Visit note: drain survey contractor, own crews and own repair bench

They survey concrete, clay and plastic drains for city networks. Cameras show cracks, but not the voids and loose soil behind the wall that cause collapses. They want a tethered crawling robot that films the wall and carries ground penetrating radar against it. We would build about 40 a year. Reliability counts for more than price: this is a premium product.

What they need:
- Bores from 600 to 1200 mm. One run can pass from one size to another, so it must adapt inside the pipe, over the whole range in two minutes.
- Entry through 700 mm shafts. Chambers are short, so 850 mm is the longest they can turn into the pipe.
- Two people carry it: 35 kg.
- Radar at any clock position within 30 s. Antenna head up to 2 kg, 1.6 GHz. Old mortar must not see more than 250 N of pressure. Joints stand proud by up to 5 mm.
- Close pictures of any point of the wall, while the driver still sees ahead.
- 12 m/min, with 200 N of tether drag, for five hours without a break.
- Knocks and snags: 150 N along the pipe on the radar head, 400 N sideways on the camera, 1000 N when it is towed out backwards.
- IP68, in sewage and grit. 24 V on board, like the rest of their fleet.

It must work with their reel, which gives 48 V, 3 A and data. The robot's half of the connector screws into an M20 x 1.5 hole. The reel's stop button drops the line to 12 V, and everything must then stand still until it is reset. If the tether dies, the robot must still make itself small enough to be towed out.

Their mechanics change boards, motors and cables themselves, with ordinary tools.

Our shop is that of any special machinery builder: machining, sheet work, welding, printing and assembly, with outside suppliers for castings, mouldings, gears, extrusions, rubber, springs, coatings and electronics.

**Design reasoning**

**1. Loads**

A first sum of the groups gives about 40 kg, over the 35 kg asked for, so I size with 392 N. With wheels only below, four supports splayed 60° from straight down each carry 392 / (4 cos 60°) = 196 N along themselves. A third, upward support at each end would add grip, but also about 5.4 kg apiece.

**2. Standing in both 600 and 1200 mm**

- The axles must move 315 mm radially. Swinging arms that reach this at 60° are 315 / sin 60° = 364 mm long. Two sets in line plus a 160 mm wheel make 888 mm, too long.
- A single telescopic stage needs 315 mm plus some 56 mm of overlap, more than the radius of the small pipe. So each leg has a fixed sleeve and two moving tubes, with strokes of 135 and 180 mm.
- Tyres are 160 mm across and 42 wide, 200 mm apart. With the axle 194 mm out, the tyre's edge lies at √(274² + 121²) = 299.5 mm; at 509 mm it lies at 601 mm.
- The tubes are 6063 extrusions. T-shaped acetal rails run in slots of the next tube and guide both ways, with 70 and 56 mm engaged at full stroke. Only the first rail of a pair locates sideways; the second floats, so extrusion tolerances cannot jam it.

**3. Pushing the legs out**

- One motor turns two lead screws through 44:20 gears, so both stages move together: 30 rpm x 2.2 x (1.5 + 2) mm = 231 mm/min, or 82 s for the stroke.
- The wheel load acts 101.6 mm from the inner screw: 196 N x 0.1016 m = 20 N m on the guides. At a friction of 0.2 this adds about 214 N, so the drive needs 410 N.
- The motor's 5.5 N m does 34.6 J per turn over 7.7 mm. If a fifth survives threads and thrust bushes, that is 900 N.
- The inner screw is in compression. With a 5.5 mm core and 180 mm free it buckles near 2600 N. The threads lock themselves, so the legs need no brake.

**4. Wheel drives**

- A 3 N m, 60 rpm gearmotor lies along each leg and drives a through axle by 15:30 bevels. The wheels turn at 30 rpm: 15 m/min. At 5.5 N m per axle, four axles pull 4 x 5.5 / 0.08 = 275 N.
- Each drive slides 15 mm on two rods with springs, to keep the tyres on an uneven wall. The springs give 139 N fitted and 11.6 N/mm, so they sink 5 mm under the weight.

**5. Aiming past the legs**

- Rolling the whole robot would make every aim a drive manoeuvre. Instead the body rolls round a fixed hollow spine that joins the front and rear legs. The V plates stand 298 mm apart, and the 288 mm body and its lift turn between them.
- Fully raised, 2 kg at 0.57 m and 2.7 kg of lift at no more than 0.48 m need 24 N m. A 15 N m motor through 23:48 gears gives 30 N m after losses. It runs at 6 rpm, which turns the body once in 21 s: to reach a position just beyond one end of its range the body must turn back almost that far, and at 3 rpm this would take 42 s. A brake holds it.
- Power and video cross the joint as flat cable wound round the spine. A slip ring would have to carry two 7 A trunks and video. The winding allows over half a turn each way, enough to reach every clock position.

**6. Lifting the radar**

- The lift must fold into 110 mm and rise 337 mm. A mast would need at least four moving stages. A scissor with one crossing would need links over 425 mm, longer than the gap between the legs. Two crossings do it with 224 mm links.
- The screw pulls with 820 N. Folded, this gives 820 x 44 / (2 x 219.6) = 82 N at the platform, against 46 N of weight. Fully up it would give 1230 N, so the motor's driver lowers its current limit to hold 200 N.
- The screw sits under the platform, with a thrust bush facing each way, because the load reverses when the body turns over.

**7. Radar head**

- It floats on a spring of 24 to 47 N. A ball on one post and a slot on the other let it rock 5°, so it lies along the wall. A switch reports contact after 9 mm of its 15 mm travel, which leaves 6 mm for joints. The wear lid has 10 mm ramps at both ends.
- The case is sintered PA12, which radar passes through, and needs no mould for 40 sets a year.

**8. Camera**

- The main camera rolls and tilts on worm motors, which hold without brakes. A second, fixed camera looks ahead.
- The neck runs in plain bushes, which a knock does not dent. 400 N near the fork's tip puts 400 x 109.6 / 8.8 + 400 = 5400 N on the front bush, or 38 MPa.

**9. Power, stop and cables**

- Driving takes about 6.2 A at 24 V, and the charger gives 4 A from the tether. A 14 Ah battery covers the rest for 14 / 2.2 = 6.4 h, and folds the robot if the tether dies.
- A latch relay drops the drive rail when the line falls to 12 V, and stays down until it is reset.
- Leg cables lie in S loops outside the sleeves. Lift cables follow the links, so they bend but never slide.

**10. Making**

- Leg tubes: about 100 m a year justifies dies, since slots inside a tube cannot sensibly be milled.
- Housings, mounts and links: milled 6061, with 7075 for the inner frames and yoke. Forty sets do not pay for casting tools.
- Round caps, axles and spine: turned, with running seats ground.
- Flat frame and lift plates, sheet parts and gaskets: laser cut.
- Gears: hobbed. Those in the legs are hardened.
- Tyres: 320 a year, pressed in a mould and cured onto their hubs.
- Bought: motors, lead screws, bevels, bearings, seals, connectors, battery, cameras and radar modules.

**11. Assembly and service**

1. Fit aiming drive, spine, bearings and wound cables in the body; hang the boards.
2. Build each leg from its gear plate outward and add its wheel drive.
3. Bolt both leg pairs to the spine, then nose and tail.
4. Plug in the boards through the hatches and the body's open underside. Plug the battery in last, with its pan beside the robot.
5. Add camera, lift and radar. Leak-test the dry rooms and fill them with nitrogen, all but the camera, which has no test port.

With pan and hatches off, every plug on the power and control boards is open. Two thumb screws and one plug free the radar.

**12. Check**

The model that follows does not yet have the changes called for below; they hold up its release.

- 600 mm bore: met; the folded radar clears the wall by 15 mm.
- 1200 mm bore: the legs reach it with only 1 mm to spare, so their springs hardly sink and the lower tyres carry most. Grip there is to be tested.
- 700 mm shaft: met, 599 mm folded. Length: met, 769 mm.
- Mass: missed, about 40 kg by estimate. Some 5 kg plus the weight of the wheel brakes must come out, first from the four legs at about 5.4 kg apiece, whose strength then has to be worked out again.
- Speed and bore change: met at 15 m/min and 82 s.
- Aiming within 30 s: met by calculation. The longest way, almost a whole turn back, takes 60 x 48 / (23 x 6) = 21 s. Lowering the platform 15 mm, which draws the radar 6 mm off a 1200 mm wall, and raising it again takes 34 mm of screw travel at 6 mm/s, another 6 s: 27 s in all. The 6 rpm motor draws about 1.6 A, twice as much as one of 3 rpm, and the power board leaves only 1.5 mm behind it; its size and the time are to be checked.
- 200 N pull: met by the motors; grip in slime to be tested.
- 2 kg head: met by lift and aiming torque. The spring's 24 N barely carries head and mount when they point up; to be tested. 1.6 GHz: met by the chosen modules.
- Wall pressure: 200 N by current limit, and about 246 N with the weight of lift and radar when they point down. The screw's friction can shift this by more than the 4 N left, so the driver must also take the 46 N of weight off its limit as the body turns over; to be tested. 5 mm joints: to be tested, with 6 mm of travel left.
- 150 N on the radar: about 160 MPa in the lower slider rod at full height; to be tested.
- 400 N on the camera: neck at 57 MPa; the fork's screwed joint is to be tested. Off the axis: missed. At 20 mm the knock puts 400 x 0.02 = 8 N m on a roll drive made for 0.75 N m at peak, so a slipping clutch must go between neck and gears.
- 1000 N tow: 122 MPa in the tow rod; the whole path is to be tested.
- Pictures: the main camera can face any point of the wall, since roll covers 360° and tilt 90° each way; close detail from the middle of a 1200 mm pipe is to be tested. The fixed camera sees ahead over the main one, which hides the floor close in front.
- Five hours: 6.4 h by calculation without the wheel brakes. These must not draw over 0.2 A in all, so that 14 - 5 x (2.2 + 0.2) = 2 Ah are left to fold the robot and free its wheels for the tow; to be tested. 24 V and the reel's connector: met.
- Repairs by their mechanics: met for the power and control boards; those in nose and tail come out with the end covers off. Leg motors with their cables, and the wound cables, mean stripping a leg or the body; to be tested. The wound cables' anchor is glued in, and must become a screwed one. Wheel motors come out through the ends of their barrels; for the aiming, lift and camera motors the way out has yet to be worked out.
- Stop: missed. Legs, lift, aim and camera lock, but the wheels have only electrical braking and may creep on a slope. Both rear wheel motors need a spring-applied brake that closes when the drive rail drops and that recovery holds open for the tow, in barrels up to 20 mm longer, as the tail leaves 24 mm; in front, the rolling camera leaves no room. The brakes' size, weight and current, and whether two of them hold in slime, have to be worked out.
- IP68 and recovery: to be tested. The buyer has yet to name the depth and time for IP68, and the camera needs a test port. Cost: not costed.

Trade-offs I accept, and points still open:
- The leg screws run in dirty water behind wipers, and will wear. How long they last is still open: it has to be tested in grit, and an interval set for changing them.
- Guide play lets a fully extended axle move about 3 mm either way.
- The aiming joint has no mechanical stop; its encoder alone protects the wound cables. This stays open: a stop that catches the body between 180° and 240° either way must be added before release.
- The flat lid's middle stays 4 mm off a 1200 mm wall and 8 mm off a 600 mm one.

design.py (build123d, millimetres) builds the pieces and their assembly, and ends with product, the parts list, where each made piece names the folder of its shop programs. Its other words: bodies: what moves as one, the first standing still; joins: how the copies of a body hold; joints: a tree, each at 0 in the pose drawn; stops: copies that meet at the end of a range; loops: pins that close a linkage; couples: gears, screws, belts and cables; rolls: how it runs on the floor; springs: their two ends; cables: drawn only; order: each copy with the way it comes from, and how far; show: about six seconds of the product at work; along: threaded on before the wire is fixed; yearly: how many are made in a year; spec: the ratings, loads, sizes and flows of such a product; drives: what moves each axis; tools: tool points with their payload. Part 1 of 6:

FILE: design.py
"""In-pipe ground penetrating radar robot for drains of 600 to 1200 mm.

The pipe runs along Y, the nose points to -Y. Four telescopic legs carry a fixed spine; the body
rolls round the spine between them and aims the scissor lift, and with it the radar, at any part of the wall.
"""
import math
from collections import defaultdict, namedtuple
from contextlib import contextmanager

from build123d import *


# ---- Stance ----
LEG_ANGLE = 60  # from straight down
LEG_Y = 203  # middle of the robot to the middle of a leg
AXLE_CLOSED = 194  # pipe axis to axle in a 600 bore
LEG_STROKE, LEG_OUT = 315, 203  # whole stroke, and how far the legs stand out
TRACK = 200
AXLE_Y = 85  # outboard of the leg's middle

# ---- Legs: X across, Y outboard, Z from the pipe axis, closed ----
SLEEVE_HALF, SLEEVE_IN, SLEEVE_OUT, SLEEVE_ROOT, SLEEVE_MOUTH = 45, -46, 46.5, 27, 190
MIDDLE_HALF, MIDDLE_SIDE, MIDDLE_MOUTH = 36, 41, 225
INNER_HALF, INNER_IN, INNER_OUT, INNER_END = 27, -26.5, 33, 219
GUIDE_WALL, THIN_WALL = 4, 2.5
MITRE_AT = 4.5  # the tails of two closed legs meet in a mitre, with room for the trunk cable between them
# The long strips on top of each stage are T rails, held in T slots of the next tube, and guide it both ways: 70 and 56 mm stay engaged at full stroke.
# The short strips below only steady it against twist. The slots stay as extruded: the first of a pair locates its rail by the neck, the second lets its rail float
STRIP_W, STRIP_HEAD, STRIP_GAP = 10, (15, 2.3), 5
STRIP_PLAY, STRIP_FLOAT, STRIP_RELIEF = 0.2, 0.7, 0.4  # a side; the relief is added wherever a face doesn't guide
STRIP_H, SHORT_STRIP_H = STRIP_GAP - STRIP_PLAY, STRIP_GAP - STRIP_RELIEF
WIPER_T, WIPER_HALF = 2, 26
LONG_STRIP, SHORT_STRIP, STRIP_SCREW_SEAT = 230, 199, 4.3
LONG_STRIP_HOLES, SHORT_STRIP_HOLES = (10, 90, 170, 200, 222), (10, 100, 189)
MIDDLE_STRIPS, INNER_STRIPS = (-14, 14), (-11, 17)
MIDDLE_LONG_STRIP_END = 215
SLEEVE_RIB_END, SLEEVE_RIB_STEP = 6, 1.5  # the rib steps down at the root
SLEEVE_FIX_X, SLEEVE_SCREWS, SLEEVE_DOWEL = 40.8, (36, 94), 65
NUT_PLATE_ROOT, NUT_PLATE_T = 105, 5
NUT_PLATE_SCREWS = [(x, z) for x in (-12, 12) for z in (160, 171, 182)]
FOOT_T = 10
FOOT_SCREWS = [(x, y) for x in (-22, 22) for y in (-21.5, 28)]

# ---- Leg drive: one motor turns two lead screws, which move both stages together ----
MODULE, SCREW_TEETH, LEG_TEETH, LIFT_TEETH = 0.8, 20, 44, 60
BACKLASH, END_PLAY, BEARING_GRIP = 0.08, 0.1, 0.01
LEG_MOTOR_Y = 9
INNER_SCREW_Y = LEG_MOTOR_Y - MODULE * (LEG_TEETH + SCREW_TEETH) / 2
STAGE_SCREW_Y = INNER_SCREW_Y - MODULE * SCREW_TEETH
STAGE_LEAD, INNER_LEAD, LIFT_LEAD = 1.5, 2, 2
STAGE_STROKE = LEG_STROKE * STAGE_LEAD / (STAGE_LEAD + INNER_LEAD)
STAGE_OUT = LEG_OUT * STAGE_LEAD / (STAGE_LEAD + INNER_LEAD)
INNER_STROKE, INNER_OUT_NOW = LEG_STROKE - STAGE_STROKE, LEG_OUT - STAGE_OUT
GEAR_PLATE_Z, GEAR_PLATE_T = 33, 8  # its face that carries the motor
HEEL, HEEL_END, HEEL_SCREWS = (20, -27.2), 73, (39, 67)  # the plate's two heels pass the couple of the lead screws to the stage's thick walls
HEEL_SHIM = (8, 38, 0.5)  # one at each heel, picked from 0.3 to 0.8 to fill the tube as it is extruded
HEEL_X, HEEL_SCREW_Y = MIDDLE_HALF - GUIDE_WALL - HEEL_SHIM[2], STAGE_SCREW_Y + 0.6
GEAR_CASE = [(5, -43.4, 4), (15.5, -32, 6), (15.5, -8, 10), (21, 0, 8), (21, 20, 8), (17.2, 24.5, 4), (17.2, 30, 3)]
GEAR_CASE_SCREWS = [(s * x, y) for s in (-1, 1) for x, y in ((12.4, -24.6), (14.2, 26.8))]
GEAR_CASE_STEP, GEAR_CASE_H, GEAR_CASE_WALL = 7.7, 14.1, 1.5
GEAR_FACE, GEAR_HUB, GEAR_GAP = 5.5, 6, 0.4
SCREW_PLAY = 0.25  # end play of each lead screw, between its gear's boss and its thrust bush
GEAR_PIN, MOTOR_HUB, HUB_ROOT = GEAR_FACE + GEAR_HUB / 2, (17, 6.5), 1.2
# A screw that is pushed toward its gear bears on its bush's flange with a hardened collar, pressed on up to the thread: 10 MPa at 900 N
SCREW_COLLAR_D, SCREW_COLLAR_BORE, SCREW_COLLAR_SEAT, THRUST_COLLAR_L, FLANGE_SEAT, FLANGE_T = 12, 5, 5.02, 2, 13.5, 2
STAGE_NUT_L, INNER_NUT_L, INNER_NUT_SCREW = 18, 13, (10.5, 9)
NUT_PAD, NUT_PAD_SEAT, NUT_PAD_SCREWS = 10, 2, (-4.6, 4.6)
STAGE_NUT_Z = GEAR_PLATE_Z + STAGE_STROKE + STAGE_NUT_L / 2
SCREW_BLOCK_L, SCREW_BLOCK_SCREW_X = 8, 11.5
MOTOR_D, MOTOR_L, MOTOR_SHAFT_L, MOTOR_BOSS, MOTOR_PCD = 36, 76, 20, 22, 28
MOTOR_RPM, LEG_MOTOR_RPM, MOTOR_FLAT, ENCODER_D, ENCODER_L = 60, 30, 3, 30, 9
MOTOR_SCREWS = [(MOTOR_PCD / 2 * math.cos(math.radians(a)), MOTOR_PCD / 2 * math.sin(math.radians(a))) for a in (45, 135, 225, 315)]

# ---- Drive module: X along the axle, Z outward, origin in the middle of the axle ----
TUBE_D, TUBE_HALF, TUBE_BACK = 40, 48, -32
BARREL_AF, BARREL_END, BARREL_BORE = 45, -110, 37
BARREL_CAP_L, BARREL_SCREW_R, BARREL_GLAND = 15, 21.5, -6.5
BARREL_DISC, BARREL_DISC_H = 38, 1.5  # the cap's round end
BARREL_PANEL, BARREL_PANEL_DEPTH = (-7, 7, -96, -44, 3.5), 0.6
RING_SEAT, RING_T = -24, 10
AXLE_BEARING_X, AXLE_CAP_THREAD, AXLE_CAP_PITCH, AXLE_CAP_GROOVE = 28, 35, 1.5, 2.5  # bearings 6002, seals 15 x 26 x 7
AXLE_SHOULDER, AXLE_END, KEY_X, KEY_L = 54, 109.5, 90, 14
BEVEL_MODULE, BEVEL_PINION, BEVEL_WHEEL, BEVEL_FACE, BEVEL_PIN_X = 1, 15, 30, 5.5, -20
BEVEL_BUSH = (18, 20, 8)  # carries the pinion's hub just behind its teeth
PINION_PIN, PINION_PIN_Z = (3, 16), -27.5  # a spring pin through the pinion's hub and the motor's shaft, captive in the motor ring
TEST_PORT_X = 11
# Each guide rod runs in two plastic bushes, one at each end of its can, 62 mm over all
ROD_X, ROD_D, ROD_FOOT, ROD_STUD, ROD_PILOT_D, ROD_PILOT, ROD_COLLAR, ROD_BUSH_L, SPRING_TRAVEL = 36, 10, 16, 10.5, 17, 1.5, 3, 8, 15
ROD_GROUND, ROD_FOOT_GROUND = ROD_D - 0.08, ROD_FOOT - 0.08  # room for the hard anodising and the bushes' play
CAN_D, CAN_TOP, CAN_BOTTOM, CAN_POCKET, CAN_RECESS = 25, -114, -50, 54, 2
BACK_IN, BACK_OUT = -33, -23.5  # the carrier's back
CARRIER_SCREWS, CARRIER_DOWELS = (-20, 0, 20), (-10, 10)
DOWEL_SLIP = 0.03  # a dowel is pressed into one piece and slips in the other
TYRE_D, TYRE_W, CARCASS_D, LUGS, LUG_RUN, LUG_TOP = 160, 42, 146, 18, 17, 4.5
LUG_DRAFTS = (3, 22)  # the lee side of each lug is eased so that the mould lets go
RIM_D, RIM_W, RIM_WELL_D, DISH_D, HUB_BOSS_TOP = 98, 36, 84, 78, 10
AXLE_R = AXLE_CLOSED + LEG_OUT
AXIS_Z = AXLE_R * math.cos(math.radians(LEG_ANGLE)) + (TRACK + TYRE_W) / 2 * math.sin(math.radians(LEG_ANGLE)) + TYRE_D / 2 * math.cos(math.radians(LEG_ANGLE))

# ---- Frame: origin on the pipe axis, front end ----
V_PLATE_T, V_ARM, V_TOP = 8, 103, 58
V_FACE = LEG_Y + SLEEVE_IN  # against the sleeves
V_WINDOW = (46, 92, 28)  # along and across each arm, where the sleeve stiffens it
SPINE_D, SPINE_SEAT, SPINE_JOURNAL, SPINE_BORE, SPINE_PCD, SPINE_PILOT = 44, 43, 40, 22, 31, 2
SPINE_HALF = V_FACE - V_PLATE_T + SPINE_PILOT
SPINE_DOWEL_D, SPINE_DOWEL_L, TRUNK_D, TRUNK_HOLE = 5, 12, 7, 14  # the trunk's plugs pass the holes, and its seals are split
ROPE_EYE, ROPE_EYE_D = (49, 40), 10  # two on each V plate, so that the robot hangs level in a sling
NOSE_HALF, NOSE_TOP, NOSE_BACK, NOSE_FACE, COVER_T = 38.5, 74, -252, -281.5, 6
GASKET_T, SQUEEZED = 0.5, 0.8  # the screws draw each flat gasket to four fifths of its thickness
COVER_SEAL = SQUEEZED * GASKET_T
NOSE_OUTLINE = [(12, -30), (NOSE_HALF, 8), (NOSE_HALF, 62), (26, NOSE_TOP)]
DUCT_UNDER, DUCT_FLOOR, DUCT_ROOF, DUCT_END = 45, 48, 67, -184
HATCH, HATCH_RIM, HATCH_T, NOSE_TOP_END = (19, -266, -173), 7, 2, -165  # over the node board, so that a finger reaches its plugs
HATCH_SCREWS = [(s * 22.5, y) for s in (-1, 1) for y in (-269.5, -244.5, -219.5, -194.5, -169.5)] + [(0, -269.5), (0, -169.5)]
NOSE_ROOM = [(9, -23, 5.5), (32, 10, 5.5), (32, DUCT_ROOF, 9.4)]
COVER_IN = NOSE_FACE - COVER_SEAL
COVER_OUT = COVER_IN - COVER_T
COVER_SCREWS = [(0, 70.5), (0, -26.5)] + [(s * x, z) for s in (-1, 1) for x, z in ((19, 70.5), (35, 54), (35, 30), (25.5, -4.5))]
COVER_COUNTERBORE = 5.3  # for the M2.5 cap screws of covers and bezel
NOSE_SCREWS = [(s * x, z) for s in (-1, 1) for x, z in ((31, 42), (12, 52))]
SOCKET_YS, SOCKET_Z, TRUNK_Y = (-216, -197), 51, -192
NODE_Y, NODE_SIZE, NODE_HOLES, NODE_STANDOFF, BOARD_T = -226, (54, 80), (-18, 14), 8, 1.6
# The trunk's latched socket stands at the floor of a notch in the node board, with 21 mm free for its plug; the tether's is low and upright, in the hatchway
NODE_NOTCH, PLUG_PEG, PLUG_PINS = (6.5, 32), 4.64, 8.3  # peg and middle of the pads lie so far behind the socket's mouth
PORT_X, TETHER_PLUG = 16, (-15.8, -31.5)
SPY_Z, SPY_SIZE = 52, (27, 23)
TETHER_Z, VALVE_AT = 4, (-238, 57)
CHEEK_X, CHEEK_T, CHEEK_SCREWS, TOW_PIN = 24, 6, (18, 46), (-331, 33)

# ---- Camera: origin on the pipe axis ----
FORK_HALF, FORK_HIGH, FORK_BACK, FORK_THROAT, FORK_TIP, FORK_GAP = 33.5, 26, -300, -341, -394, 22.5
SIDE_FLOOR, SIDE_ROOM, SIDE_COVER_T, SIDE_PANEL_H = 29.5, (-389.5, -304.5, 21.5), 2, 1
SIDE_SCREWS = [(y, z) for y in (-308, -333, -359, -384) for z in (-23.7, 23.7)] + [(y, z) for y in (-302.2, -391.8) for z in (-9, 9)]
TILT_Y, TILT_MOTOR_X, TILT_BEARING_X = -372, 24.5, 25.5
HEAD_HALF, HEAD_HIGH, HEAD_FACE, BEZEL_T, HEAD_ROOM = 22, 26.5, -24, 4.5, (16, 14)
LAMPS = [(x, z) for x in (-13.5, 13.5) for z in (-19, 19)]
BEZEL_GROOVE, BEZEL_GROOVE_X, BEZEL_GROOVE_DEPTH = (3.2, 24, 1.6), 17.5, 1  # one each side of the window
BEZEL_SCREW_Z, LAMP_SCREWS, EYE_SCREW_X, LAMP_DEPTH = 23, [(-7, 17), (7, -17)], 10, 4
FINE_MODULE, FINE_PINION, FINE_WHEEL, FINE_FACE = 0.5, 20, 60, 3
FINE_CENTRES = FINE_MODULE * (FINE_PINION + FINE_WHEEL) / 2
IDLER_ANGLE, TILT_PINION_ANGLE, ROLL_PINION_ANGLE = -10, -23, 120
IDLER_AT = (TILT_Y + FINE_MODULE * FINE_WHEEL * math.cos(math.radians(IDLER_ANGLE)), FINE_MODULE * FINE_WHEEL * math.sin(math.radians(IDLER_ANGLE)))
TILT_PINION_AT = (IDLER_AT[0] + FINE_CENTRES * math.cos(math.radians(TILT_PINION_ANGLE)), IDLER_AT[1] + FINE_CENTRES * math.sin(math.radians(TILT_PINION_ANGLE)))
ROLL_PINION_AT = (FINE_CENTRES * math.cos(math.radians(ROLL_PINION_ANGLE)), FINE_CENTRES * math.sin(math.radians(ROLL_PINION_ANGLE)))
MICRO_T, MICRO_HOLES, MICRO_RPM = 10, [(-3.7, -3.7), (9.5, 3.7)], 16
# The camera leads the robot and takes its knocks: the neck runs in two flanged plain bushes, which don't dent, and bears 400 N sideways at the window
NECK_BUSH, NECK_SEAL, NECK_JOURNAL, NECK_WHEEL_BORE = (20, 23, 7, 30, 1.5), (24, 32, 4), 19.97, 18
ROLL_BOSS, ROLL_BOSS_FLAT, ROLL_BOSS_END, COVER_PILOT = 32, 13.8, -269.6, 2
NECK_SHOULDER, NECK_WHEEL_Y, NECK_WHEEL_HUB = COVER_OUT + NECK_SEAL[2], ROLL_BOSS_END + NECK_BUSH[4] + END_PLAY, 0.8
COLLAR_D, COLLAR_L, FORK_BOSS, FORK_BOSS_L, COLLAR_SCREW_Y, BOSS_RECESS = 47, 11, 30, 7.5, FORK_BACK + 3.6, 1.3
TRUNNION_SEAT, WHEEL_SEAT, HEAD_SEAT, NECK_SEAT = 12 + BEARING_GRIP, 11.03, 10.03, NECK_WHEEL_BORE + 0.03  # ground; they go into the bearings and into reamed bores
# The camera's circuits pass a slip ring in the neck and a plug in the collar; a magnet and a Hall switch give the roll its zero
NECK_BORE, NECK_END, SLIP_RING_L, INDEX_R, INDEX_D, INDEX_DEPTH = 7, NECK_WHEEL_Y + 4, 18, 19.5, 4, 6
STAY_AT, STAY_POST_L, STAY_T, STAY_STUB = (20, 8), 18, 1.5, 4

# ---- Body: origin on the pipe axis ----
BODY_HALF, BODY_END, BODY_TOP, BODY_JOINT, BODY_BOTTOM, BODY_WALL, BODY_ROOM_END = 70, 144, 35, -50, -100, 4, 130
SHOULDER_R, SHOULDERS, SHOULDER_BLEND = 40, ((-BODY_END - 10, -103), (-85, 15)), 5
ROOF, PAN_GASKET, PAN_R = 30.5, 1, 12
PAN_SIDE_X, PAN_SIDE_YS, PAN_END_SCREW = 64.5, (-95, -15, 75), (42, 137)
PAN_SCREWS = [(s * PAN_SIDE_X, y) for s in (-1, 1) for y in PAN_SIDE_YS] + [(s * PAN_END_SCREW[0], e * PAN_END_SCREW[1]) for s in (-1, 1) for e in (-1, 1)]
CAP_SCREWS = [(x, z) for x in (-21.2, 21.2) for z in (-21.2, 21.2)]
ROLL_MODULE, ROLL_WHEEL, ROLL_PINION, ROLL_FACE, ROLL_GEAR_Y, ROLL_PIN_Y = 1.25, 48, 23, 12, 116, 111
ROLL_MOTOR_ANGLE, ROLL_MOTOR_RPM = 220, 6
ROLL_MOTOR_AT = tuple(ROLL_MODULE * (ROLL_WHEEL + ROLL_PINION) / 2 * f(math.radians(ROLL_MOTOR_ANGLE)) for f in (math.cos, math.sin))
ROLL_PLATE_Y, ROLL_PLATE_T, ROLL_PLATE_SCREWS = 95, 10, (-42, -28, 30)
# The pinion's bush takes three quarters of the tooth force off the motor's bearings. The bush finds its place in a wide seat, where it is bonded
PINION_BUSH, PINION_SEAT, END_COVER = (12, 16, 10), 16.25, (20, 4)
BEARING_SHIM = (48.8, 51.8, 0.5)  # chosen at assembly to leave END_PLAY at each cap
ROLL_MOTOR_SCREWS = [(17.5 * math.cos(math.radians(a + ROLL_MOTOR_ANGLE)), 17.5 * math.sin(math.radians(a + ROLL_MOTOR_ANGLE))) for a in (45, 135, 225, 315)]
BODY_SOCKETS = [(-38, 121), (38, 121)]
MAIN_SWITCH_AT, BODY_VALVE_AT = (-65, -16), (-42, -16)  # in the left wall
PAN_FLUTE, PAN_FLUTE_DEPTH = 10.4, 3  # down the middle of each end
# Only the battery rides in the pan, on a lead long enough to set the pan down beside the robot; two clamps squeeze its foam pads by a quarter
BATTERY, BATTERY_PAD, BATTERY_PAD_T, BATTERY_PAD_AT = (108, 200, 39), (18, 16), 4, (43, 88)
CLAMP_Z, CLAMP_T, CLAMP_SCREW = -55, 2, (42, 123)
# The tray hangs in the housing on four posts, its boards facing down: with the pan off, every plug and fuse lies open
TRAY_HUNG, TRAY_POST_L, TRAY_T, STANDOFF_H = 21, 45, 2, 6
TRAY_TOP, TRAY_POSTS = TRAY_HUNG - TRAY_POST_L, [(-45.5, -76), (45.5, -76), (-45.5, -36), (45.5, 12)]
POWER_AT, POWER_SIZE, POWER_HOLES = (-5, -65.5), (98, 80), [(x, y) for x in (-44.5, 44.5) for y in (-35.5, 35.5)]
BODY_NODE_AT = (18, 30)
# Each trunk crosses the aiming joint as a clock spring: its cores, woven flat, lie round the spine in a chamber of the drum.
# The 730 mm are 4.5 turns tight on the spine and 3.1 against the drum, which gives 240 degrees each way
RIBBON_T, RIBBON_GRIP, RIBBON_BEND, RIBBON_TURNS = 1.3, 1.2, 5, 3.75
DRUM_Y, DRUM_Z, DRUM_R, DRUM_WALL, CHAMBER_W = -118.3, -11, 40, 1.2, 9.5
CHAMBER_Y, CHAMBERS_HALF = (DRUM_WALL + CHAMBER_W) / 2, DRUM_WALL / 2 + CHAMBER_W
DRUM_EAR, DRUM_EAR_H, DRUM_SCREW_X = 49.5, 8, 45.5
WINDOW_HALF, WINDOW_R, ANCHOR_SEAT, ANCHOR_LEDGE = 7, 2.2, 12, 1.5
# Charger and computer are screwed to the right wall with heat paste, so that the housing cools them and the battery stays cold
WallModule = namedtuple("WallModule", "y length cold")
CHARGER, COMPUTER, MODULE_Z, MODULE_H, MODULE_SCREWS = WallModule(-55, 54, 39), WallModule(30, 68, 49), -25, 17, (-13, 13)

# ---- Lift ----
LINK_L, LINK_H, STAGE_H, STAGE_LOW, STAGE_HIGH = 224, 11, 160.5, 44, 212.5
FRAME_BELLY, FRAME_STRAIGHT = 18, 25  # the inner frames deepen toward their middle bush, where they are bent most
PIVOT_Y, PIVOT_OFF = -115, 11  # the fixed pivots, and how far they stand off base and platform
BASE_T, BASE_HALF, PLATFORM_T, PLATFORM_HALF = 6, 125, 5, (93, 125)
LINK_X, LINK_W, FRAME_HALF, FRAME_SIDE, ROD_HALF = 51, 16, 49.9, 8, 61
SPAN, SPAN_LOW, SPAN_HIGH = (math.sqrt(LINK_L**2 - h**2) for h in (STAGE_H, STAGE_LOW, STAGE_HIGH))
LINK_ANGLE = math.degrees(math.asin(STAGE_H / LINK_L))
BASE_TOP = BODY_TOP + BASE_T
LOW_PIVOT_Z = BASE_TOP + PIVOT_OFF
TOP_PIVOT_Z = LOW_PIVOT_Z + 2 * STAGE_H
PLATFORM_Z = TOP_PIVOT_Z + PIVOT_OFF
SLIDER_L, SLIDER_W, RAIL_W, RAIL_H, RAIL_GROOVE = 20, 10, 13, 19, 8.1
RAIL_FROM, RAIL_TO = PIVOT_Y + SPAN_HIGH - SLIDER_L / 2, PIVOT_Y + SPAN_LOW + SLIDER_L / 2
RAIL_SCREWS, RAIL_SEAT = (RAIL_FROM - 5.5, RAIL_TO + 5.5), 11
PIVOT_SCREW_L, PIVOT_SCREW_SEAT = 16, 6  # the shoulder sits in the link, so that the thread bears no bending
LOW_SLIDER_X, TOP_SLIDER_X = LINK_X, LINK_X + LINK_W + 0.1
BLOCK_W, BLOCK_H, BLOCK_SCREW_Y, LOW_BLOCK_X, TOP_BLOCK_X, SCREW_END_Y = 10, 20, 6.8, 44.9, 55.95, 120
BASE_SCREWS = [(x, y) for x in (-63, 63) for y in (-94, 30, 100)]
LIFT_MOTOR_DROP = MODULE * (LIFT_TEETH + SCREW_TEETH) / 2
LIFT_FRONT, LIFT_WALL, LIFT_WIDE_END, LIFT_REAR, LIFT_COVER_T = -92, -71, -60, 5, 3
LIFT_OUTLINE = [(28, -60, 3), (28, -24, 5.5), (33, -19, 2), (33, PIVOT_OFF)]
LIFT_COVER_SCREWS = [(x, z) for x in (-24, 24) for z in (-56, -17)] + [(-16, 5), (16, 5)]
LIFT_SCREWS = [(x, y) for x in (-25, 25) for y in (-82, -66)]
FINGER_AT, FINGER_L, LIMIT_AT = (32, 0), 21, (-44, -18.5)
# The screw is pulled or pushed as the body turns over, so a flanged bush faces each way. The rear one bears a ground collar, on which the seal runs
LIFT_SEAL, REAR_BUSH_L, SEAL_COLLAR_L = (SCREW_COLLAR_D, 18, 4), 5, 7
SEAL_COLLAR_Y = LIFT_WALL + REAR_BUSH_L + 0.5
LIFT_NARROW, SWITCH_HOLES = 21.5, (-7, 7)
LIFT_GEAR_Y = LIFT_WALL - GEAR_PLATE_T - GEAR_GAP

# ---- Sprung head and radar: origin on the platform's top ----
PEDESTAL_H, PEDESTAL_FLOOR, HEAD_TRAVEL, SPRING_FLOOR = 21, 3, 15, 2
# The mount floats on its spring: a ball slides on one post and a slot on the other, so the case rocks flat against the wall and no moment reaches the slide
POST_Y, POST_D, POST_L, CHANNEL_W, SPRING_POCKET = 16, 9.97, 48, 17, 14.5
BALL, BALL_RING, POST_SLOT, POST_ROOM, SPIGOT = (10, 16, 9), (19, 6), (10.5, 12), 14.5, (24, 56)
HEAD_ROCK = 5
MOUNT_Z, MOUNT_T, MOUNT_HALF, THUMB_Y, SADDLE = 37, 4, (46, 78), 45, (33, 58)
CONTACT_AT, CONTACT_H, CONTACT_SIZE, CONTACT_SEAT, CONTACT_HOLES = (-30, -8), 12, (20, 32, 8), 4, (-5, 5)  # its top face sees the mount's plate after 9 mm of travel
RADAR_Z = MOUNT_Z + MOUNT_T
CASE, CASE_R, CASE_WALL, CASE_JOINT, CASE_BAND, CASE_TOP = (137, 229), 20, 3, 40, 48, 77
RAMP_L, RAMP_H, LID_T, RADAR_PORT = 25, 10, 3, (52, 17)  # both ends of the lid slope, to ride over pipe joints
# Ribs in roof and floor stand on each other through the deck, so that the case bears water and the leak test; a lip holds the gasket in its groove
RIB_T, RIB_X, RIB_YS, ROOF_RIB_W, ROOF_RIB_Z, FLOOR_RIB_Z = 1.5, 22, (34, 68), 4, 69.5, 12
CASE_LIP, CASE_LIP_T, CASE_LIP_TOP = -3.2, 1.2, 45
CASE_POSTS = [(x, y) for x in (-55, 55) for y in (-101, -RIB_YS[0], RIB_YS[0], 101)] + [(0, -101), (0, 101)]
CASE_HOLE, CASE_COUNTERBORE = 3.6, 6.5  # ISO 273 coarse and DIN 974 for M3: the sintered shells shrink unevenly
DECK_Z, DECK_T, RADAR_SOCKET, RADAR_LEAD = 33, 1.5, (-18, 20), (30, 22)
SHIELD, SHIELD_H, SHIELD_T, SHIELD_Y, ANTENNA_STANDOFF = (96, 86), 34, 0.8, 47, 30
ANTENNA_POSTS = [(x, y) for x in (-38, 38) for y in (-10, 33)]
ANTENNA = (90, 80)

X, Y, Z = Vector(1, 0, 0), Vector(0, 1, 0), Vector(0, 0, 1)
PITCH = {2: 0.4, 2.5: 0.45, 3: 0.5, 4: 0.7, 5: 0.8, 6: 1, 8: 1.25}
CLEARANCE = {2: 2.4, 2.5: 2.9, 3: 3.4, 4: 4.5, 5: 5.5, 6: 6.6}
CAP_HEAD = {2: 3.8, 2.5: 4.5, 3: 5.5, 4: 7, 5: 8.5, 6: 10}
CUT = Mode.SUBTRACT

# ======== Features ========
Bore = namedtuple("Bore", "kind at way d depth lead pitch thread")
hole_table = []  # the holes of the piece that is being built


def at(x=0.0, y=0.0, z=0.0, way=Z, turn=0.0):
    """A place whose own Z points along way."""
    return Plane((x, y, z), x_dir=Y if abs(way.X) > 0.5 else X, z_dir=way).location * Rot(0, 0, turn)


def polar(r, angle):
    return r * math.cos(math.radians(angle)), r * math.sin(math.radians(angle))


def rect(x0, x1, y0, y1, r=0):
    return [(x0, y0, r), (x1, y0, r), (x1, y1, r), (x0, y1, r)]


def centred(w, h, r=0):
    return rect(-w / 2, w / 2, -h / 2, h / 2, r)


def symmetric(half):
    """A whole outline from its right half."""
    return list(half) + [(-p[0], *p[1:]) for p in reversed(half) if p[0]]


def rounded(points):
    """The face inside corners (u, v) or (u, v, radius)."""
    edges, ends = [], []
    for before, p, after in zip([points[-1], *points], points, [*points[1:], points[0]]):
        corner, r = Vector(*p[:2]), p[2] if len(p) > 2 else 0
        a, b = ((Vector(*q[:2]) - corner).normalized() for q in (before, after))
        half = math.radians(a.get_angle(b)) / 2
        ends.append((corner + a * (r / math.tan(half)), corner + b * (r / math.tan(half))))
        if r:
            edges.append(Edge.make_three_point_arc(ends[-1][0], corner + (a + b).normalized() * (r / math.sin(half) - r), ends[-1][1]))
    edges += [Edge.make_line(p[1], q[0]) for p, q in zip(ends, [*ends[1:], ends[0]]) if (p[1] - q[0]).length > 1e-6]
    return Face(Wire(edges))


def prism(axis, points, start, end, mode=Mode.ADD):
    """Extrudes an outline along X (y, z), Y (x, z) or Z (x, y)."""
    plane, way = {"X": (Plane.YZ.offset(start), X), "Y": (Plane.XZ.offset(-start), Y), "Z": (Plane.XY.offset(start), Z)}[axis]
    with BuildSketch(plane) as sketch:
        add(points if isinstance(points, Face) else rounded(points))
    extrude(sketch.sketch, amount=abs(end - start), dir=way if end > start else -way, mode=mode)


def turned(profile, places=(Location(),), mode=Mode.ADD):
    """Revolves a profile (r, z) about the Z of each place."""
    solid = Solid.revolve(Plane.XZ * rounded(profile), 360, Axis.Z)
    add([solid.moved(place) for place in places], mode=mode)


def tube(outer, inner, z0, z1, lead=0.0):
    """The profile of a rod or tube, with its outer edges broken."""
    r = outer / 2
    return [(inner / 2, z0), (r - lead, z0), *([(r, z0 + lead), (r, z1 - lead)] if lead else []), (r - lead, z1), (inner / 2, z1)]


def hole(places, d, depth, kind="drill", lead=0.0, pitch=0.0, thread=0.0):
    """Holes that go in against the Z of each place; lead is the chamfer at the mouth."""
    r, core = d / 2, (d - pitch) / 2
    mouth = [(0, 0), (r + lead, 0), *([(r, -lead)] if lead else [])]
    foot = [(r, -thread), (core, -thread), (core, -depth)] if 0 < thread < depth else [(r, -depth)]
    turned([*mouth, *foot, (0, -depth)], places, CUT)
    hole_table.extend(Bore(kind, p.position, Plane(p).z_dir, d, depth, lead, pitch, thread or depth) for p in places)


def tapped(places, m, depth, through=False, pitch=None, lead=0.0):
    pitch = pitch or PITCH[m]
    hole(places, m, depth if through else depth + 2 * pitch, "tap", lead, pitch, depth)


def reamed(places, d, depth, lead=0.3):
    hole(places, d, depth, "ream", lead)


def countersunk(places, m, depth, below=0.0):
    """For ISO 10642 screws whose heads lie so far below the face."""
    hole(places, CLEARANCE[m], depth, lead=(2.24 * m - CLEARANCE[m]) / 2 + below)


def counterbored(places, m, depth, head):
    hole(places, CAP_HEAD[m] + 0.5, head, "flat")
    hole(places, CLEARANCE[m], depth)


def teeth(module, count):
    """The face of a spur gear with 20 degree involute teeth; one tooth points along X."""
    pitch_r, alpha = module * count / 2, math.radians(20)
    base, root, tip = pitch_r * math.cos(alpha), pitch_r - 1.25 * module, pitch_r + module
    low = max(base, root)

    def half(r):
        a = math.acos(min(base / r, 1))
        return math.degrees((math.pi * module / 2 - BACKLASH) / (2 * pitch_r) + math.tan(alpha) - alpha - math.tan(a) + a)

    edges = []
    for k in range(count):
        mid = 360 * k / count
        for s in (-1, 1):
            edges.append(Edge.make_three_point_arc(*(polar(r, mid + s * half(r)) for r in (low, pitch_r, tip))))
            if low > root:
                edges.append(Edge.make_line(polar(root, mid + s * half(low)), polar(low, mid + s * half(low))))
        edges.append(Edge.make_line(polar(tip, mid - half(tip)), polar(tip, mid + half(tip))))
        edges.append(Edge.make_line(polar(root, mid + half(low)), polar(root, mid + 360 / count - half(low))))
    return Face(Wire(edges))


def meshed(phase, count, bearing, other):
    """The turn of a gear with other teeth that lies toward bearing from a gear turned by phase."""
    return bearing + 180 + 180 / other - (phase - bearing) * count / other


def on_leg(r, t):
    """(x, z) of a point r along the right leg and t above its middle."""
    (ex, ez), (nx, nz) = polar(r, LEG_ANGLE - 90), polar(t, LEG_ANGLE)
    return ex + nx, ez + nz


# ======== Legs ========
def guides(x, strips):
    """T slots on a wall at x, which lead the strips of the next stage."""
    lip, tip, corners = x - STRIP_HEAD[1] - 2 * STRIP_PLAY, x - STRIP_GAP + STRIP_PLAY + STRIP_RELIEF, []
    for c, play in zip(strips, (STRIP_PLAY, STRIP_FLOAT)):
        neck, head = STRIP_W / 2 + play, STRIP_HEAD[0] / 2 + play + STRIP_RELIEF
        hook = [(x, head), (lip, head), (lip, neck), (tip, neck), (tip, head + 2), (x, head + 2)]
        corners += [(u, c + s * v) for s in (-1, 1) for u, v in hook[::s]]
    return corners


SLEEVE_SECTION = (
    symmetric([(SLEEVE_HALF, SLEEVE_IN), (SLEEVE_HALF, SLEEVE_OUT - 5), (SLEEVE_HALF - 5, SLEEVE_OUT), (21, SLEEVE_OUT), (19, SLEEVE_OUT + 2)]),
    symmetric([(5.5, SLEEVE_IN + 2), (7.5, SLEEVE_IN + GUIDE_WALL), (36.7, SLEEVE_IN + GUIDE_WALL), (36.7, -31), (41, -28), *guides(SLEEVE_HALF - GUIDE_WALL, MIDDLE_STRIPS), (41, 39.5), (37, 43.5), (18, 43.5), (16, 45.5)]),
)
MIDDLE_SECTION = (
    symmetric([(MIDDLE_HALF - 4, -MIDDLE_SIDE), (MIDDLE_HALF, 4 - MIDDLE_SIDE), (MIDDLE_HALF, MIDDLE_SIDE - 4), (MIDDLE_HALF - 4, MIDDLE_SIDE), (16, MIDDLE_SIDE), (14.5, MIDDLE_SIDE + 1.5)]),
    symmetric([(30, THIN_WALL - MIDDLE_SIDE), (32, -36.5), *guides(MIDDLE_HALF - GUIDE_WALL, INNER_STRIPS), (32, 36.5), (30, MIDDLE_SIDE - THIN_WALL), (14.5, MIDDLE_SIDE - THIN_WALL), (13, 40)]),
)
INNER_SECTION = (
    symmetric([(INNER_HALF - 1.5, INNER_IN), (INNER_HALF, INNER_IN + 1.5), (INNER_HALF, INNER_OUT - 1.5), (INNER_HALF - 1.5, INNER_OUT)]),
    symmetric([(17.7, INNER_IN + THIN_WALL), (17.7, -19), (19.5, -17.2), (23, -17.2), (23, 23.7), (19.5, 23.7), (17.7, 25.5), (17.7, INNER_OUT - THIN_WALL)]),
)


def extrusion(section, start, end):
    prism("Z", section[0], start, end)
    prism("Z", section[1], start, end, CUT)


def stage_tube(section, half, end, strips, long_end, hand):
    """A moving stage: mitred at its tail, tapped for a pair of long strips above and short ones below."""
    slope = hand * math.tan(math.radians(90 - LEG_ANGLE))
    extrusion(section, -30, end)
    prism("Y", [(-50, MITRE_AT + 50 * slope), (50, MITRE_AT - 50 * slope), (50, -60), (-50, -60)], -50, 50, CUT)
    for side, last, spots in ((hand, long_end, LONG_STRIP_HOLES), (-hand, end, SHORT_STRIP_HOLES)):
        tapped([at(side * half, y, last - z, side * X) for y in strips for z in spots], 3, GUIDE_WALL, through=True)


def make_sleeve():
    with BuildPart() as sleeve:
        extrusion(SLEEVE_SECTION, SLEEVE_ROOT, SLEEVE_MOUTH)
        prism("Y", rect(-31, 31, 160, SLEEVE_MOUTH + 10, 3.5), 43, 50, CUT)
        prism("Y", rect(-31, 31, SLEEVE_ROOT, SLEEVE_ROOT + SLEEVE_RIB_END), SLEEVE_OUT + 2 - SLEEVE_RIB_STEP, 50, CUT)
        prism("Y", rect(-5.2, 5.2, STAGE_NUT_Z - STAGE_NUT_L / 2 - 0.2, SLEEVE_MOUTH + 10, 5.2), SLEEVE_IN, SLEEVE_IN + GUIDE_WALL, CUT)  # the stage nut's pad passes here
        tapped([at(s * SLEEVE_FIX_X, SLEEVE_IN, z, -Y) for s in (-1, 1) for z in SLEEVE_SCREWS], 4, 9)
        reamed([at(s * SLEEVE_FIX_X, SLEEVE_IN, SLEEVE_DOWEL, -Y) for s in (-1, 1)], 4, 7)
        tapped([at(x, SLEEVE_IN, z, -Y) for x, z in NUT_PLATE_SCREWS], 3, GUIDE_WALL, through=True)
    return sleeve.part


BLOCK_SCREW_SEATS = [at(s * SCREW_BLOCK_SCREW_X, -MIDDLE_SIDE, MIDDLE_MOUTH - SCREW_BLOCK_L / 2, -Y) for s in (-1, 1)]


def heel_screws(x):
    return [at(s * x, HEEL_SCREW_Y, z, s * X) for s in (-1, 1) for z in HEEL_SCREWS]


def middle_stage(hand):
    with BuildPart() as stage:
        stage_tube(MIDDLE_SECTION, MIDDLE_HALF, MIDDLE_MOUTH, MIDDLE_STRIPS, MIDDLE_LONG_STRIP_END, hand)
        prism("Y", rect(-8, 8, -30, MIDDLE_MOUTH - SCREW_BLOCK_L - 3, 5.5), -MIDDLE_SIDE, THIN_WALL - MIDDLE_SIDE, CUT)
        prism("Y", rect(-29.8, 29.8, INNER_END - 3, MIDDLE_MOUTH + 20, 3.5), 38, 44, CUT)  # the foot's neck passes here
        prism("Y", rect(-10.5, 10.5, -30, GEAR_PLATE_Z + 7, 5.5), -MIDDLE_SIDE, THIN_WALL - MIDDLE_SIDE, CUT)  # clears the gear case
        countersunk(BLOCK_SCREW_SEATS, 3, THIN_WALL)
        countersunk(heel_screws(MIDDLE_HALF), 4, GUIDE_WALL)
    return stage.part


def make_right_middle_stage():
    return middle_stage(1)


def make_left_middle_stage():
    return middle_stage(-1)


def inner_stage(hand):
    with BuildPart() as stage:
        stage_tube(INNER_SECTION, INNER_HALF, INNER_END, INNER_STRIPS, INNER_END, hand)
        prism("Y", rect(-17.2, 17.2, -30, GEAR_PLATE_Z + 4, 3.5), INNER_IN, INNER_IN + THIN_WALL, CUT)  # clears the gear plate
        prism("Y", rect(-19, 19, GEAR_PLATE_Z + 23, INNER_END - 12, 3.5), INNER_IN, INNER_IN + 0.7, CUT)
        hole([at(-hand * 13, INNER_IN + 0.7, INNER_END - 20, -Y)], 8, THIN_WALL - 0.7)  # drain
        countersunk([at(s * INNER_NUT_SCREW[0], INNER_IN, GEAR_PLATE_Z + INNER_NUT_SCREW[1], -Y) for s in (-1, 1)], 3, THIN_WALL)
        tapped([at(x, y, INNER_END) for x, y in FOOT_SCREWS], 4, 12)
    return stage.part


def make_right_inner_stage():
    return inner_stage(1)


def make_left_inner_stage():
    return inner_stage(-1)


def guide_strip(length, height, spots, head):
    with BuildPart() as strip:
        prism("Z", rect(-STRIP_W / 2, STRIP_W / 2, -length, 0, 2), 0, height)
        if head:
            prism("Z", rect(-STRIP_HEAD[0] / 2, STRIP_HEAD[0] / 2, -length, 0, 2), height - STRIP_HEAD[1], height)
        countersunk([at(0, -y, height) for y in spots], 3, height, below=height - STRIP_SCREW_SEAT)
    return strip.part


def make_long_guide_strip():
    return guide_strip(LONG_STRIP, STRIP_H, LONG_STRIP_HOLES, head=True)


def make_short_guide_strip():
    return guide_strip(SHORT_STRIP, SHORT_STRIP_H, SHORT_STRIP_HOLES, head=False)


def make_guide_wiper():
    """Lies on a tube's mouth, its edge on the top of the stage at x = 0, and wipes the two T rails."""
    with BuildPart() as wiper:
        prism("Z", rect(0, STRIP_GAP + GUIDE_WALL, -WIPER_HALF, WIPER_HALF, 1), 0, WIPER_T)
        for c in MIDDLE_STRIPS:
            prism("Z", rect(0, STRIP_H, c - STRIP_W / 2, c + STRIP_W / 2), 0, WIPER_T, CUT)
            prism("Z", rect(STRIP_H - STRIP_HEAD[1], STRIP_H, c - STRIP_HEAD[0] / 2, c + STRIP_HEAD[0] / 2), 0, WIPER_T, CUT)
    return wiper.part


NUT_PLATE_SECTION = symmetric([(SLEEVE_HALF - 3.5, SLEEVE_IN - NUT_PLATE_T), (SLEEVE_HALF, SLEEVE_IN - 1.5), (SLEEVE_HALF, SLEEVE_IN)])


def nut_pad(z, more=0.0):
    r, half = NUT_PAD / 2 + more, STAGE_NUT_L / 2 + more
    return rect(-r, r, z - half, z + half, r)


def make_nut_plate():
    with BuildPart() as plate:
        prism("Z", NUT_PLATE_SECTION, NUT_PLATE_ROOT, SLEEVE_MOUTH)
        prism("Y", nut_pad(STAGE_NUT_Z, 0.05), SLEEVE_IN - NUT_PAD_SEAT, SLEEVE_IN, CUT)
        countersunk([at(0, SLEEVE_IN - NUT_PLATE_T, STAGE_NUT_Z + z, -Y) for z in NUT_PAD_SCREWS], 4, NUT_PLATE_T - NUT_PAD_SEAT)
        countersunk([at(x, SLEEVE_IN - NUT_PLATE_T, z, -Y) for x, z in NUT_PLATE_SCREWS], 3, NUT_PLATE_T, below=0.4)
    return plate.part


def thrust_bush_seat(place, wall=GEAR_PLATE_T):
    """For a flanged bush 5 x 9, its flange flush with the face."""
    hole([place], FLANGE_SEAT, FLANGE_T, "flat")
    reamed([place * Pos(0, 0, -FLANGE_T)], 9, wall - FLANGE_T)


def make_gear_plate():
    back, wall = GEAR_PLATE_Z - GEAR_PLATE_T, THIN_WALL - MIDDLE_SIDE + STRIP_RELIEF
    heel = [(HEEL_X - 2, wall), (HEEL_X, wall + 2), (HEEL_X, HEEL[1])]
    with BuildPart() as plate:
        prism("Z", symmetric([GEAR_CASE[0], (9.5, wall, 3.2), *heel, (GEAR_CASE[1][0], HEEL[1], 3.2), *GEAR_CASE[2:]]), back, GEAR_PLATE_Z)
        for s in (-1, 1):
            prism("Z", [(s * x, y) for x, y in [(HEEL[0], wall), *heel, HEEL]], GEAR_PLATE_Z, HEEL_END)
        thrust_bush_seat(at(0, STAGE_SCREW_Y, back, -Z))
        thrust_bush_seat(at(0, INNER_SCREW_Y, GEAR_PLATE_Z))
        hole([at(0, LEG_MOTOR_Y, GEAR_PLATE_Z)], MOTOR_BOSS + 0.05, GEAR_PLATE_T, "bore", 0.3)
        countersunk([at(x, LEG_MOTOR_Y + y, back, -Z) for x, y in MOTOR_SCREWS], 3, GEAR_PLATE_T)
        tapped([at(x, y, back, -Z) for x, y in GEAR_CASE_SCREWS], 2.5, 5.5)
        tapped(heel_screws(HEEL_X), 4, 8.5)
    return plate.part


def make_heel_shim():
    width, length, thick = HEEL_SHIM
    with BuildPart() as shim:
        prism("Z", centred(width, length, 1), 0, thick)
        hole([at(0, z - sum(HEEL_SCREWS) / 2, thick) for z in HEEL_SCREWS], CLEARANCE[4], thick, "cut")
    return shim.part


THRUST_COLLAR = tube(SCREW_COLLAR_D, SCREW_COLLAR_BORE, 0, THRUST_COLLAR_L)


def make_thrust_collar():
    with BuildPart() as collar:
        turned(THRUST_COLLAR)
    return collar.part


def gear_rooms(top, depth):
    hole([at(0, LEG_MOTOR_Y, top)], MODULE * (LEG_TEETH + 2) + 1.2, depth, "pocket")
    hole([at(0, y, top) for y in (INNER_SCREW_Y, STAGE_SCREW_Y)], MODULE * (SCREW_TEETH + 2) + 1, depth, "pocket")


def make_gear_cover():
    """Shuts the leg's gears in with their grease; the screws' journals leave through close bushes, and the motor's spigot is set in sealant."""
    with BuildPart() as cover:
        prism("Z", symmetric(GEAR_CASE), -GEAR_CASE_STEP, 0)
        prism("Z", symmetric([(8.2, STAGE_SCREW_Y - 8.2, 8.2), (8.2, -5, 6), (11, 0, 6), (11, LEG_MOTOR_Y + 11, 11)]), -GEAR_CASE_H, -GEAR_CASE_STEP)
        gear_rooms(0, GEAR_CASE_STEP - GEAR_CASE_WALL)
        hole([at(0, LEG_MOTOR_Y)], MOTOR_HUB[0] + 2, GEAR_CASE_H - GEAR_CASE_WALL, "pocket")
        hole([at(0, y) for y in (INNER_SCREW_Y, STAGE_SCREW_Y)], 13, GEAR_CASE_H - GEAR_CASE_WALL, "pocket")
        hole([at(x, y) for x, y in GEAR_CASE_SCREWS], CLEARANCE[2.5], GEAR_CASE_STEP)
    return cover.part


def make_gear_gasket():
    with BuildPart() as gasket:
        prism("Z", symmetric(GEAR_CASE), 0, GASKET_T)
        gear_rooms(GASKET_T, GASKET_T)
        hole([at(x, y, GASKET_T) for x, y in GEAR_CASE_SCREWS], 2.6, GASKET_T)
    return gasket.part


def make_screw_block():
    wall, root = THIN_WALL - MIDDLE_SIDE, MIDDLE_MOUTH - SCREW_BLOCK_L
    with BuildPart() as block:
        prism("Z", symmetric([(22, wall), (22, -31, 2), (16, INNER_IN - 0.5, 2)]), root, MIDDLE_MOUTH)
        reamed([at(0, STAGE_SCREW_Y, root, -Z)], 8, SCREW_BLOCK_L)
        tapped([at(s * SCREW_BLOCK_SCREW_X, wall, root + SCREW_BLOCK_L / 2, -Y) for s in (-1, 1)], 3, 7)
    return block.part


# Gears lie with their teeth from z = 0 up and their hubs above them.
SCREW_GEAR_BLANK = [(2.5, SCREW_PLAY - GEAR_GAP), (5, SCREW_PLAY - GEAR_GAP), (5, 0), (MODULE * (SCREW_TEETH + 2) / 2, 0), (MODULE * (SCREW_TEETH + 2) / 2, GEAR_FACE), (5.5, GEAR_FACE), (5.5, GEAR_FACE + GEAR_HUB - 0.3), (5.2, GEAR_FACE + GEAR_HUB), (2.8, GEAR_FACE + GEAR_HUB), (2.5, GEAR_FACE + GEAR_HUB - 0.3)]


def gear_blank(module, count, face, bore, hub_d=0, hub=0):
    tip, r = module * (count + 2) / 2, bore / 2
    top = [(hub_d / 2, face), (hub_d / 2, face + hub - 0.3), (hub_d / 2 - 0.3, face + hub)] if hub else []
    return [(r, 0.3), (r + 0.3, 0), (tip, 0), (tip, face), *top, (r + 0.3, face + hub), (r, face + hub - 0.3)]


def spur_gear(blank, module, count, face):
    turned(blank)
    gaps = Face(Wire.make_circle(module * (count / 2 + 3)), [teeth(module, count).outer_wire()])
    add(Solid.extrude(gaps, Z * face), mode=CUT)


def make_screw_gear():
    with BuildPart() as gear:
        spur_gear(SCREW_GEAR_BLANK, MODULE, SCREW_TEETH, GEAR_FACE)
        hole([at(5.5, 0, GEAR_PIN, X)], 2, 11)
    return gear.part


def motor_gear_blank(count):
    tip, hub, top = MODULE * (count + 2) / 2, MOTOR_HUB[0] / 2, GEAR_FACE + MOTOR_HUB[1]
    return [(0, 0), (tip, 0), (tip, GEAR_FACE), (hub, GEAR_FACE), (hub, top - 0.3), (hub - 0.3, top), (0, top)]

def d_bore(d, flat, length):
    """Broached for a shaft with one flat, from a drilled hole."""
    hole([at((flat - d / 2) / 2, 0, length)], math.floor(10 * (flat + d / 2)) / 10, length)
    with BuildSketch() as bore:
        Circle(d / 2)
        split(bisect_by=Plane.YZ.offset(flat), keep=Keep.BOTTOM)
    extrude(bore.sketch, amount=length, mode=CUT)


MOTOR_BORE = (8.02, MOTOR_FLAT + 0.02)


def motor_gear(count):
    with BuildPart() as gear:
        spur_gear(motor_gear_blank(count), MODULE, count, GEAR_FACE)
        fillet([edge for edge in gear.edges().filter_by(GeomType.CIRCLE) if edge.is_closed and abs(edge.radius - MOTOR_HUB[0] / 2) < 0.01 and abs(edge.arc_center.Z - GEAR_FACE) < 0.01], HUB_ROOT)
        d_bore(*MOTOR_BORE, GEAR_FACE + MOTOR_HUB[1])
        tapped([at(MOTOR_HUB[0] / 2 + 0.1, 0, GEAR_PIN, X)], 4, MOTOR_HUB[0] / 2 - 2, through=True)
    return gear.part


def make_leg_motor_gear():
    return motor_gear(LEG_TEETH)


def make_lift_motor_gear():
    return motor_gear(LIFT_TEETH)


def make_foot():
    back = AXLE_Y + (BACK_IN + BACK_OUT) / 2
    with BuildPart() as foot:
        prism("Z", symmetric([(INNER_HALF, INNER_IN, 2), (INNER_HALF, 44, 10), (30, AXLE_Y + BACK_IN, 3), (30, AXLE_Y + BACK_OUT, 2)]), INNER_END, INNER_END + FOOT_T)
        prism("Z", rect(-17.5, 17.5, INNER_IN + THIN_WALL + 0.2, INNER_OUT - THIN_WALL - 0.2, 3), INNER_END - 1.5, INNER_END)  # pilot
        prism("Z", symmetric([(16, 33.5, 3.5), (16, 43, 3.5), (10, 49.5, 3.5)]), INNER_END, INNER_END + FOOT_T, CUT)
        countersunk([at(x, y, INNER_END + FOOT_T) for x, y in FOOT_SCREWS], 4, FOOT_T)
        counterbored([at(x, back, INNER_END + FOOT_T) for x in CARRIER_SCREWS], 4, FOOT_T, 4.2)
        reamed([at(x, back, INNER_END + FOOT_T) for x in CARRIER_DOWELS], 4 + DOWEL_SLIP, FOOT_T)
        hole([at(0, INNER_SCREW_Y, INNER_END - 1.5, -Z)], 9, 10, "flat")
        tapped([at(0, LEG_MOTOR_Y, INNER_END + FOOT_T)], 8, FOOT_T + 1.5, through=True, pitch=1)
    return foot.part


# ======== Drive modules ========
def octagon(across):
    return [polar(across / 2 / math.cos(math.radians(22.5)), 22.5 + 45 * k) for k in range(8)]


BARREL_SCREWS = [polar(BARREL_SCREW_R, 22.5 + 90 * k) for k in range(4)]
CARRIER_END = INNER_END - AXLE_CLOSED


def make_carrier():
    r = CAN_D / 2
    with BuildPart() as carrier:
        prism("Z", symmetric([(30, BACK_IN, 2), (ROD_X + r, -9, 14), (ROD_X + r, r, r), (ROD_X - r, r, r), (ROD_X - r, BACK_OUT, 14)])[::-1], CAN_TOP, CARRIER_END)
        prism("X", rect(BACK_OUT, 20, CAN_BOTTOM, CARRIER_END + 10), -60, 60, CUT)
        prism("Y", symmetric([(20, -36, 5.5), (14, 6, 5.5)]), BACK_IN, BACK_OUT, CUT)
        cans = [at(s * ROD_X, 0, CAN_BOTTOM) for s in (-1, 1)]
        hole(cans, ROD_FOOT + 0.5, CAN_POCKET, "flat")
        hole(cans, ROD_FOOT + 2, ROD_BUSH_L, "bore", 0.4)
        tops = [at(s * ROD_X, 0, CAN_TOP, -Z) for s in (-1, 1)]
        hole(tops, 18, CAN_RECESS, "flat", 0.5)
        reamed([top * Pos(0, 0, -CAN_RECESS) for top in tops], ROD_D + 2, ROD_BUSH_L)
        tapped([at(x, (BACK_IN + BACK_OUT) / 2, CARRIER_END) for x in CARRIER_SCREWS], 4, 9)
        reamed([at(x, (BACK_IN + BACK_OUT) / 2, CARRIER_END) for x in CARRIER_DOWELS], 4, 8)
    return carrier.part


def make_drive_housing():
    r = TUBE_D / 2
    with BuildPart() as housing:
        prism("X", symmetric([(12, TUBE_BACK), (r, -12, 14), (r, r, r)]), -TUBE_HALF, TUBE_HALF)
        prism("X", symmetric([(r, TUBE_BACK), (r, r, r)]), -BARREL_AF / 2, BARREL_AF / 2)
        prism("X", [(-BARREL_AF / 2, TUBE_BACK), (BARREL_AF / 2, TUBE_BACK), (BARREL_AF / 2, RING_SEAT - 1, 5.2), (27, RING_SEAT + 6, 2), (27, 6, 2), (19.9, 6, 5.2), (14, 14), (-19.5, 0), (-BARREL_AF / 2, -12, 3)], -12.5, 12.5)
        prism("Z", octagon(BARREL_AF), BARREL_END, TUBE_BACK)
        prism("Y", rect(*BARREL_PANEL), BARREL_AF / 2 - BARREL_PANEL_DEPTH, BARREL_AF / 2, CUT)
        ends = [at(s * TUBE_HALF, 0, 0, s * X) for s in (-1, 1)]
        hole(ends, AXLE_CAP_THREAD + 1, AXLE_CAP_GROOVE, "bore", 0.4)  # for the caps' O-rings
        tapped([end * Pos(0, 0, -AXLE_CAP_GROOVE) for end in ends], AXLE_CAP_THREAD, 8 - AXLE_CAP_GROOVE, pitch=AXLE_CAP_PITCH)
        hole(ends[:1], 32 - BEARING_GRIP, 2 * TUBE_HALF, "bore")
        hole([at(0, 0, BARREL_END, -Z)], BARREL_BORE, RING_SEAT - BARREL_END, "bore", 0.5)
        reamed([at(0, 0, RING_SEAT, -Z)], BEVEL_BUSH[1], 13, 0)
        hole([at(s * ROD_X, 0, TUBE_BACK, -Z) for s in (-1, 1)], ROD_PILOT_D, ROD_PILOT, "bore")  # locates the rods
        tapped([at(s * ROD_X, 0, TUBE_BACK + ROD_PILOT, -Z) for s in (-1, 1)], 8, ROD_STUD, pitch=1)  # flat-bottomed: the wall under them closes the gear room
        tapped([at(x, y, BARREL_END, -Z) for x, y in BARREL_SCREWS], 2.5, 7)
        countersunk([at(0, s * BARREL_AF / 2, RING_SEAT - RING_T + 3, s * Y) for s in (-1, 1)], 3, (BARREL_AF - BARREL_BORE) / 2 + 0.2)
    return housing.part


def make_barrel_cap():
    with BuildPart() as cap:
        prism("Z", octagon(BARREL_AF), BARREL_DISC_H - BARREL_CAP_L, 0)
        turned(tube(BARREL_DISC, 0, -BARREL_CAP_L, 0))
        hole([at()], 35, BARREL_CAP_L - 3, "pocket", 0.4)
        hole([at(x, y, 0) for x, y in BARREL_SCREWS], CLEARANCE[2.5], BARREL_CAP_L - BARREL_DISC_H)
        tapped([at(0, BARREL_AF / 2, BARREL_GLAND, Y)], 8, 5.5, through=True, pitch=1)
        tapped([at(TEST_PORT_X, 0, -BARREL_CAP_L, -Z)], 4, 3, through=True)
    return cap.part


def make_barrel_gasket():
    with BuildPart() as gasket:
        prism("Z", octagon(BARREL_AF), 0, GASKET_T)
        hole([at(0, 0, GASKET_T)], BARREL_BORE, GASKET_T)
        hole([at(x, y, GASKET_T) for x, y in BARREL_SCREWS], 2.6, GASKET_T)
    return gasket.part


def o_ring_groove(r, z, cord, depth):
    """Profile points of a groove in an outer face of radius r, going up."""
    return [(r, z - 0.65 * cord), (r - depth, z - 0.65 * cord), (r - depth, z + 0.65 * cord), (r, z + 0.65 * cord)]


RING_R, RING_GROOVE_Z = BARREL_BORE / 2 - 0.03, 7.3
MOTOR_RING = [(MOTOR_BOSS / 2 + 0.025, 0.3), (MOTOR_BOSS / 2 + 0.325, 0), (RING_R - 0.3, 0), (RING_R, 0.3), *o_ring_groove(RING_R, RING_GROOVE_Z, 1, 0.77), (RING_R, RING_T - 0.5), (RING_R - 0.5, RING_T), (MOTOR_BOSS / 2 + 0.025, RING_T)]


def make_motor_ring():
    with BuildPart() as ring:
        turned(MOTOR_RING)
        countersunk([at(x, y, RING_T) for x, y in MOTOR_SCREWS], 3, RING_T)
        tapped([at(0, s * RING_R, 3, s * Y) for s in (-1, 1)], 3, 5)
    return ring.part


AXLE_CAP = [(13, 1.6), (13.4, 2), (18.5, 2), (19, 1.5), (19, 0), (16.4, 0), (16.4, -AXLE_CAP_GROOVE), (AXLE_CAP_THREAD / 2, -AXLE_CAP_GROOVE), (AXLE_CAP_THREAD / 2, -6.7), (16.6, -7.6), (15.95, -7.6), (15.95, -10.6), (15.55, END_PLAY - 11), (14, END_PLAY - 11), (14, -10.4), (8.5, -10.4), (8.5, -5.3), (13, -5.3)]


def make_axle_cap():
    with BuildPart() as cap:
        turned(AXLE_CAP)
        hole([at(s * 16, 0, 2) for s in (-1, 1)], 2, 1)  # for a pin spanner
    return cap.part


AXLE_SEAT = 15 + BEARING_GRIP
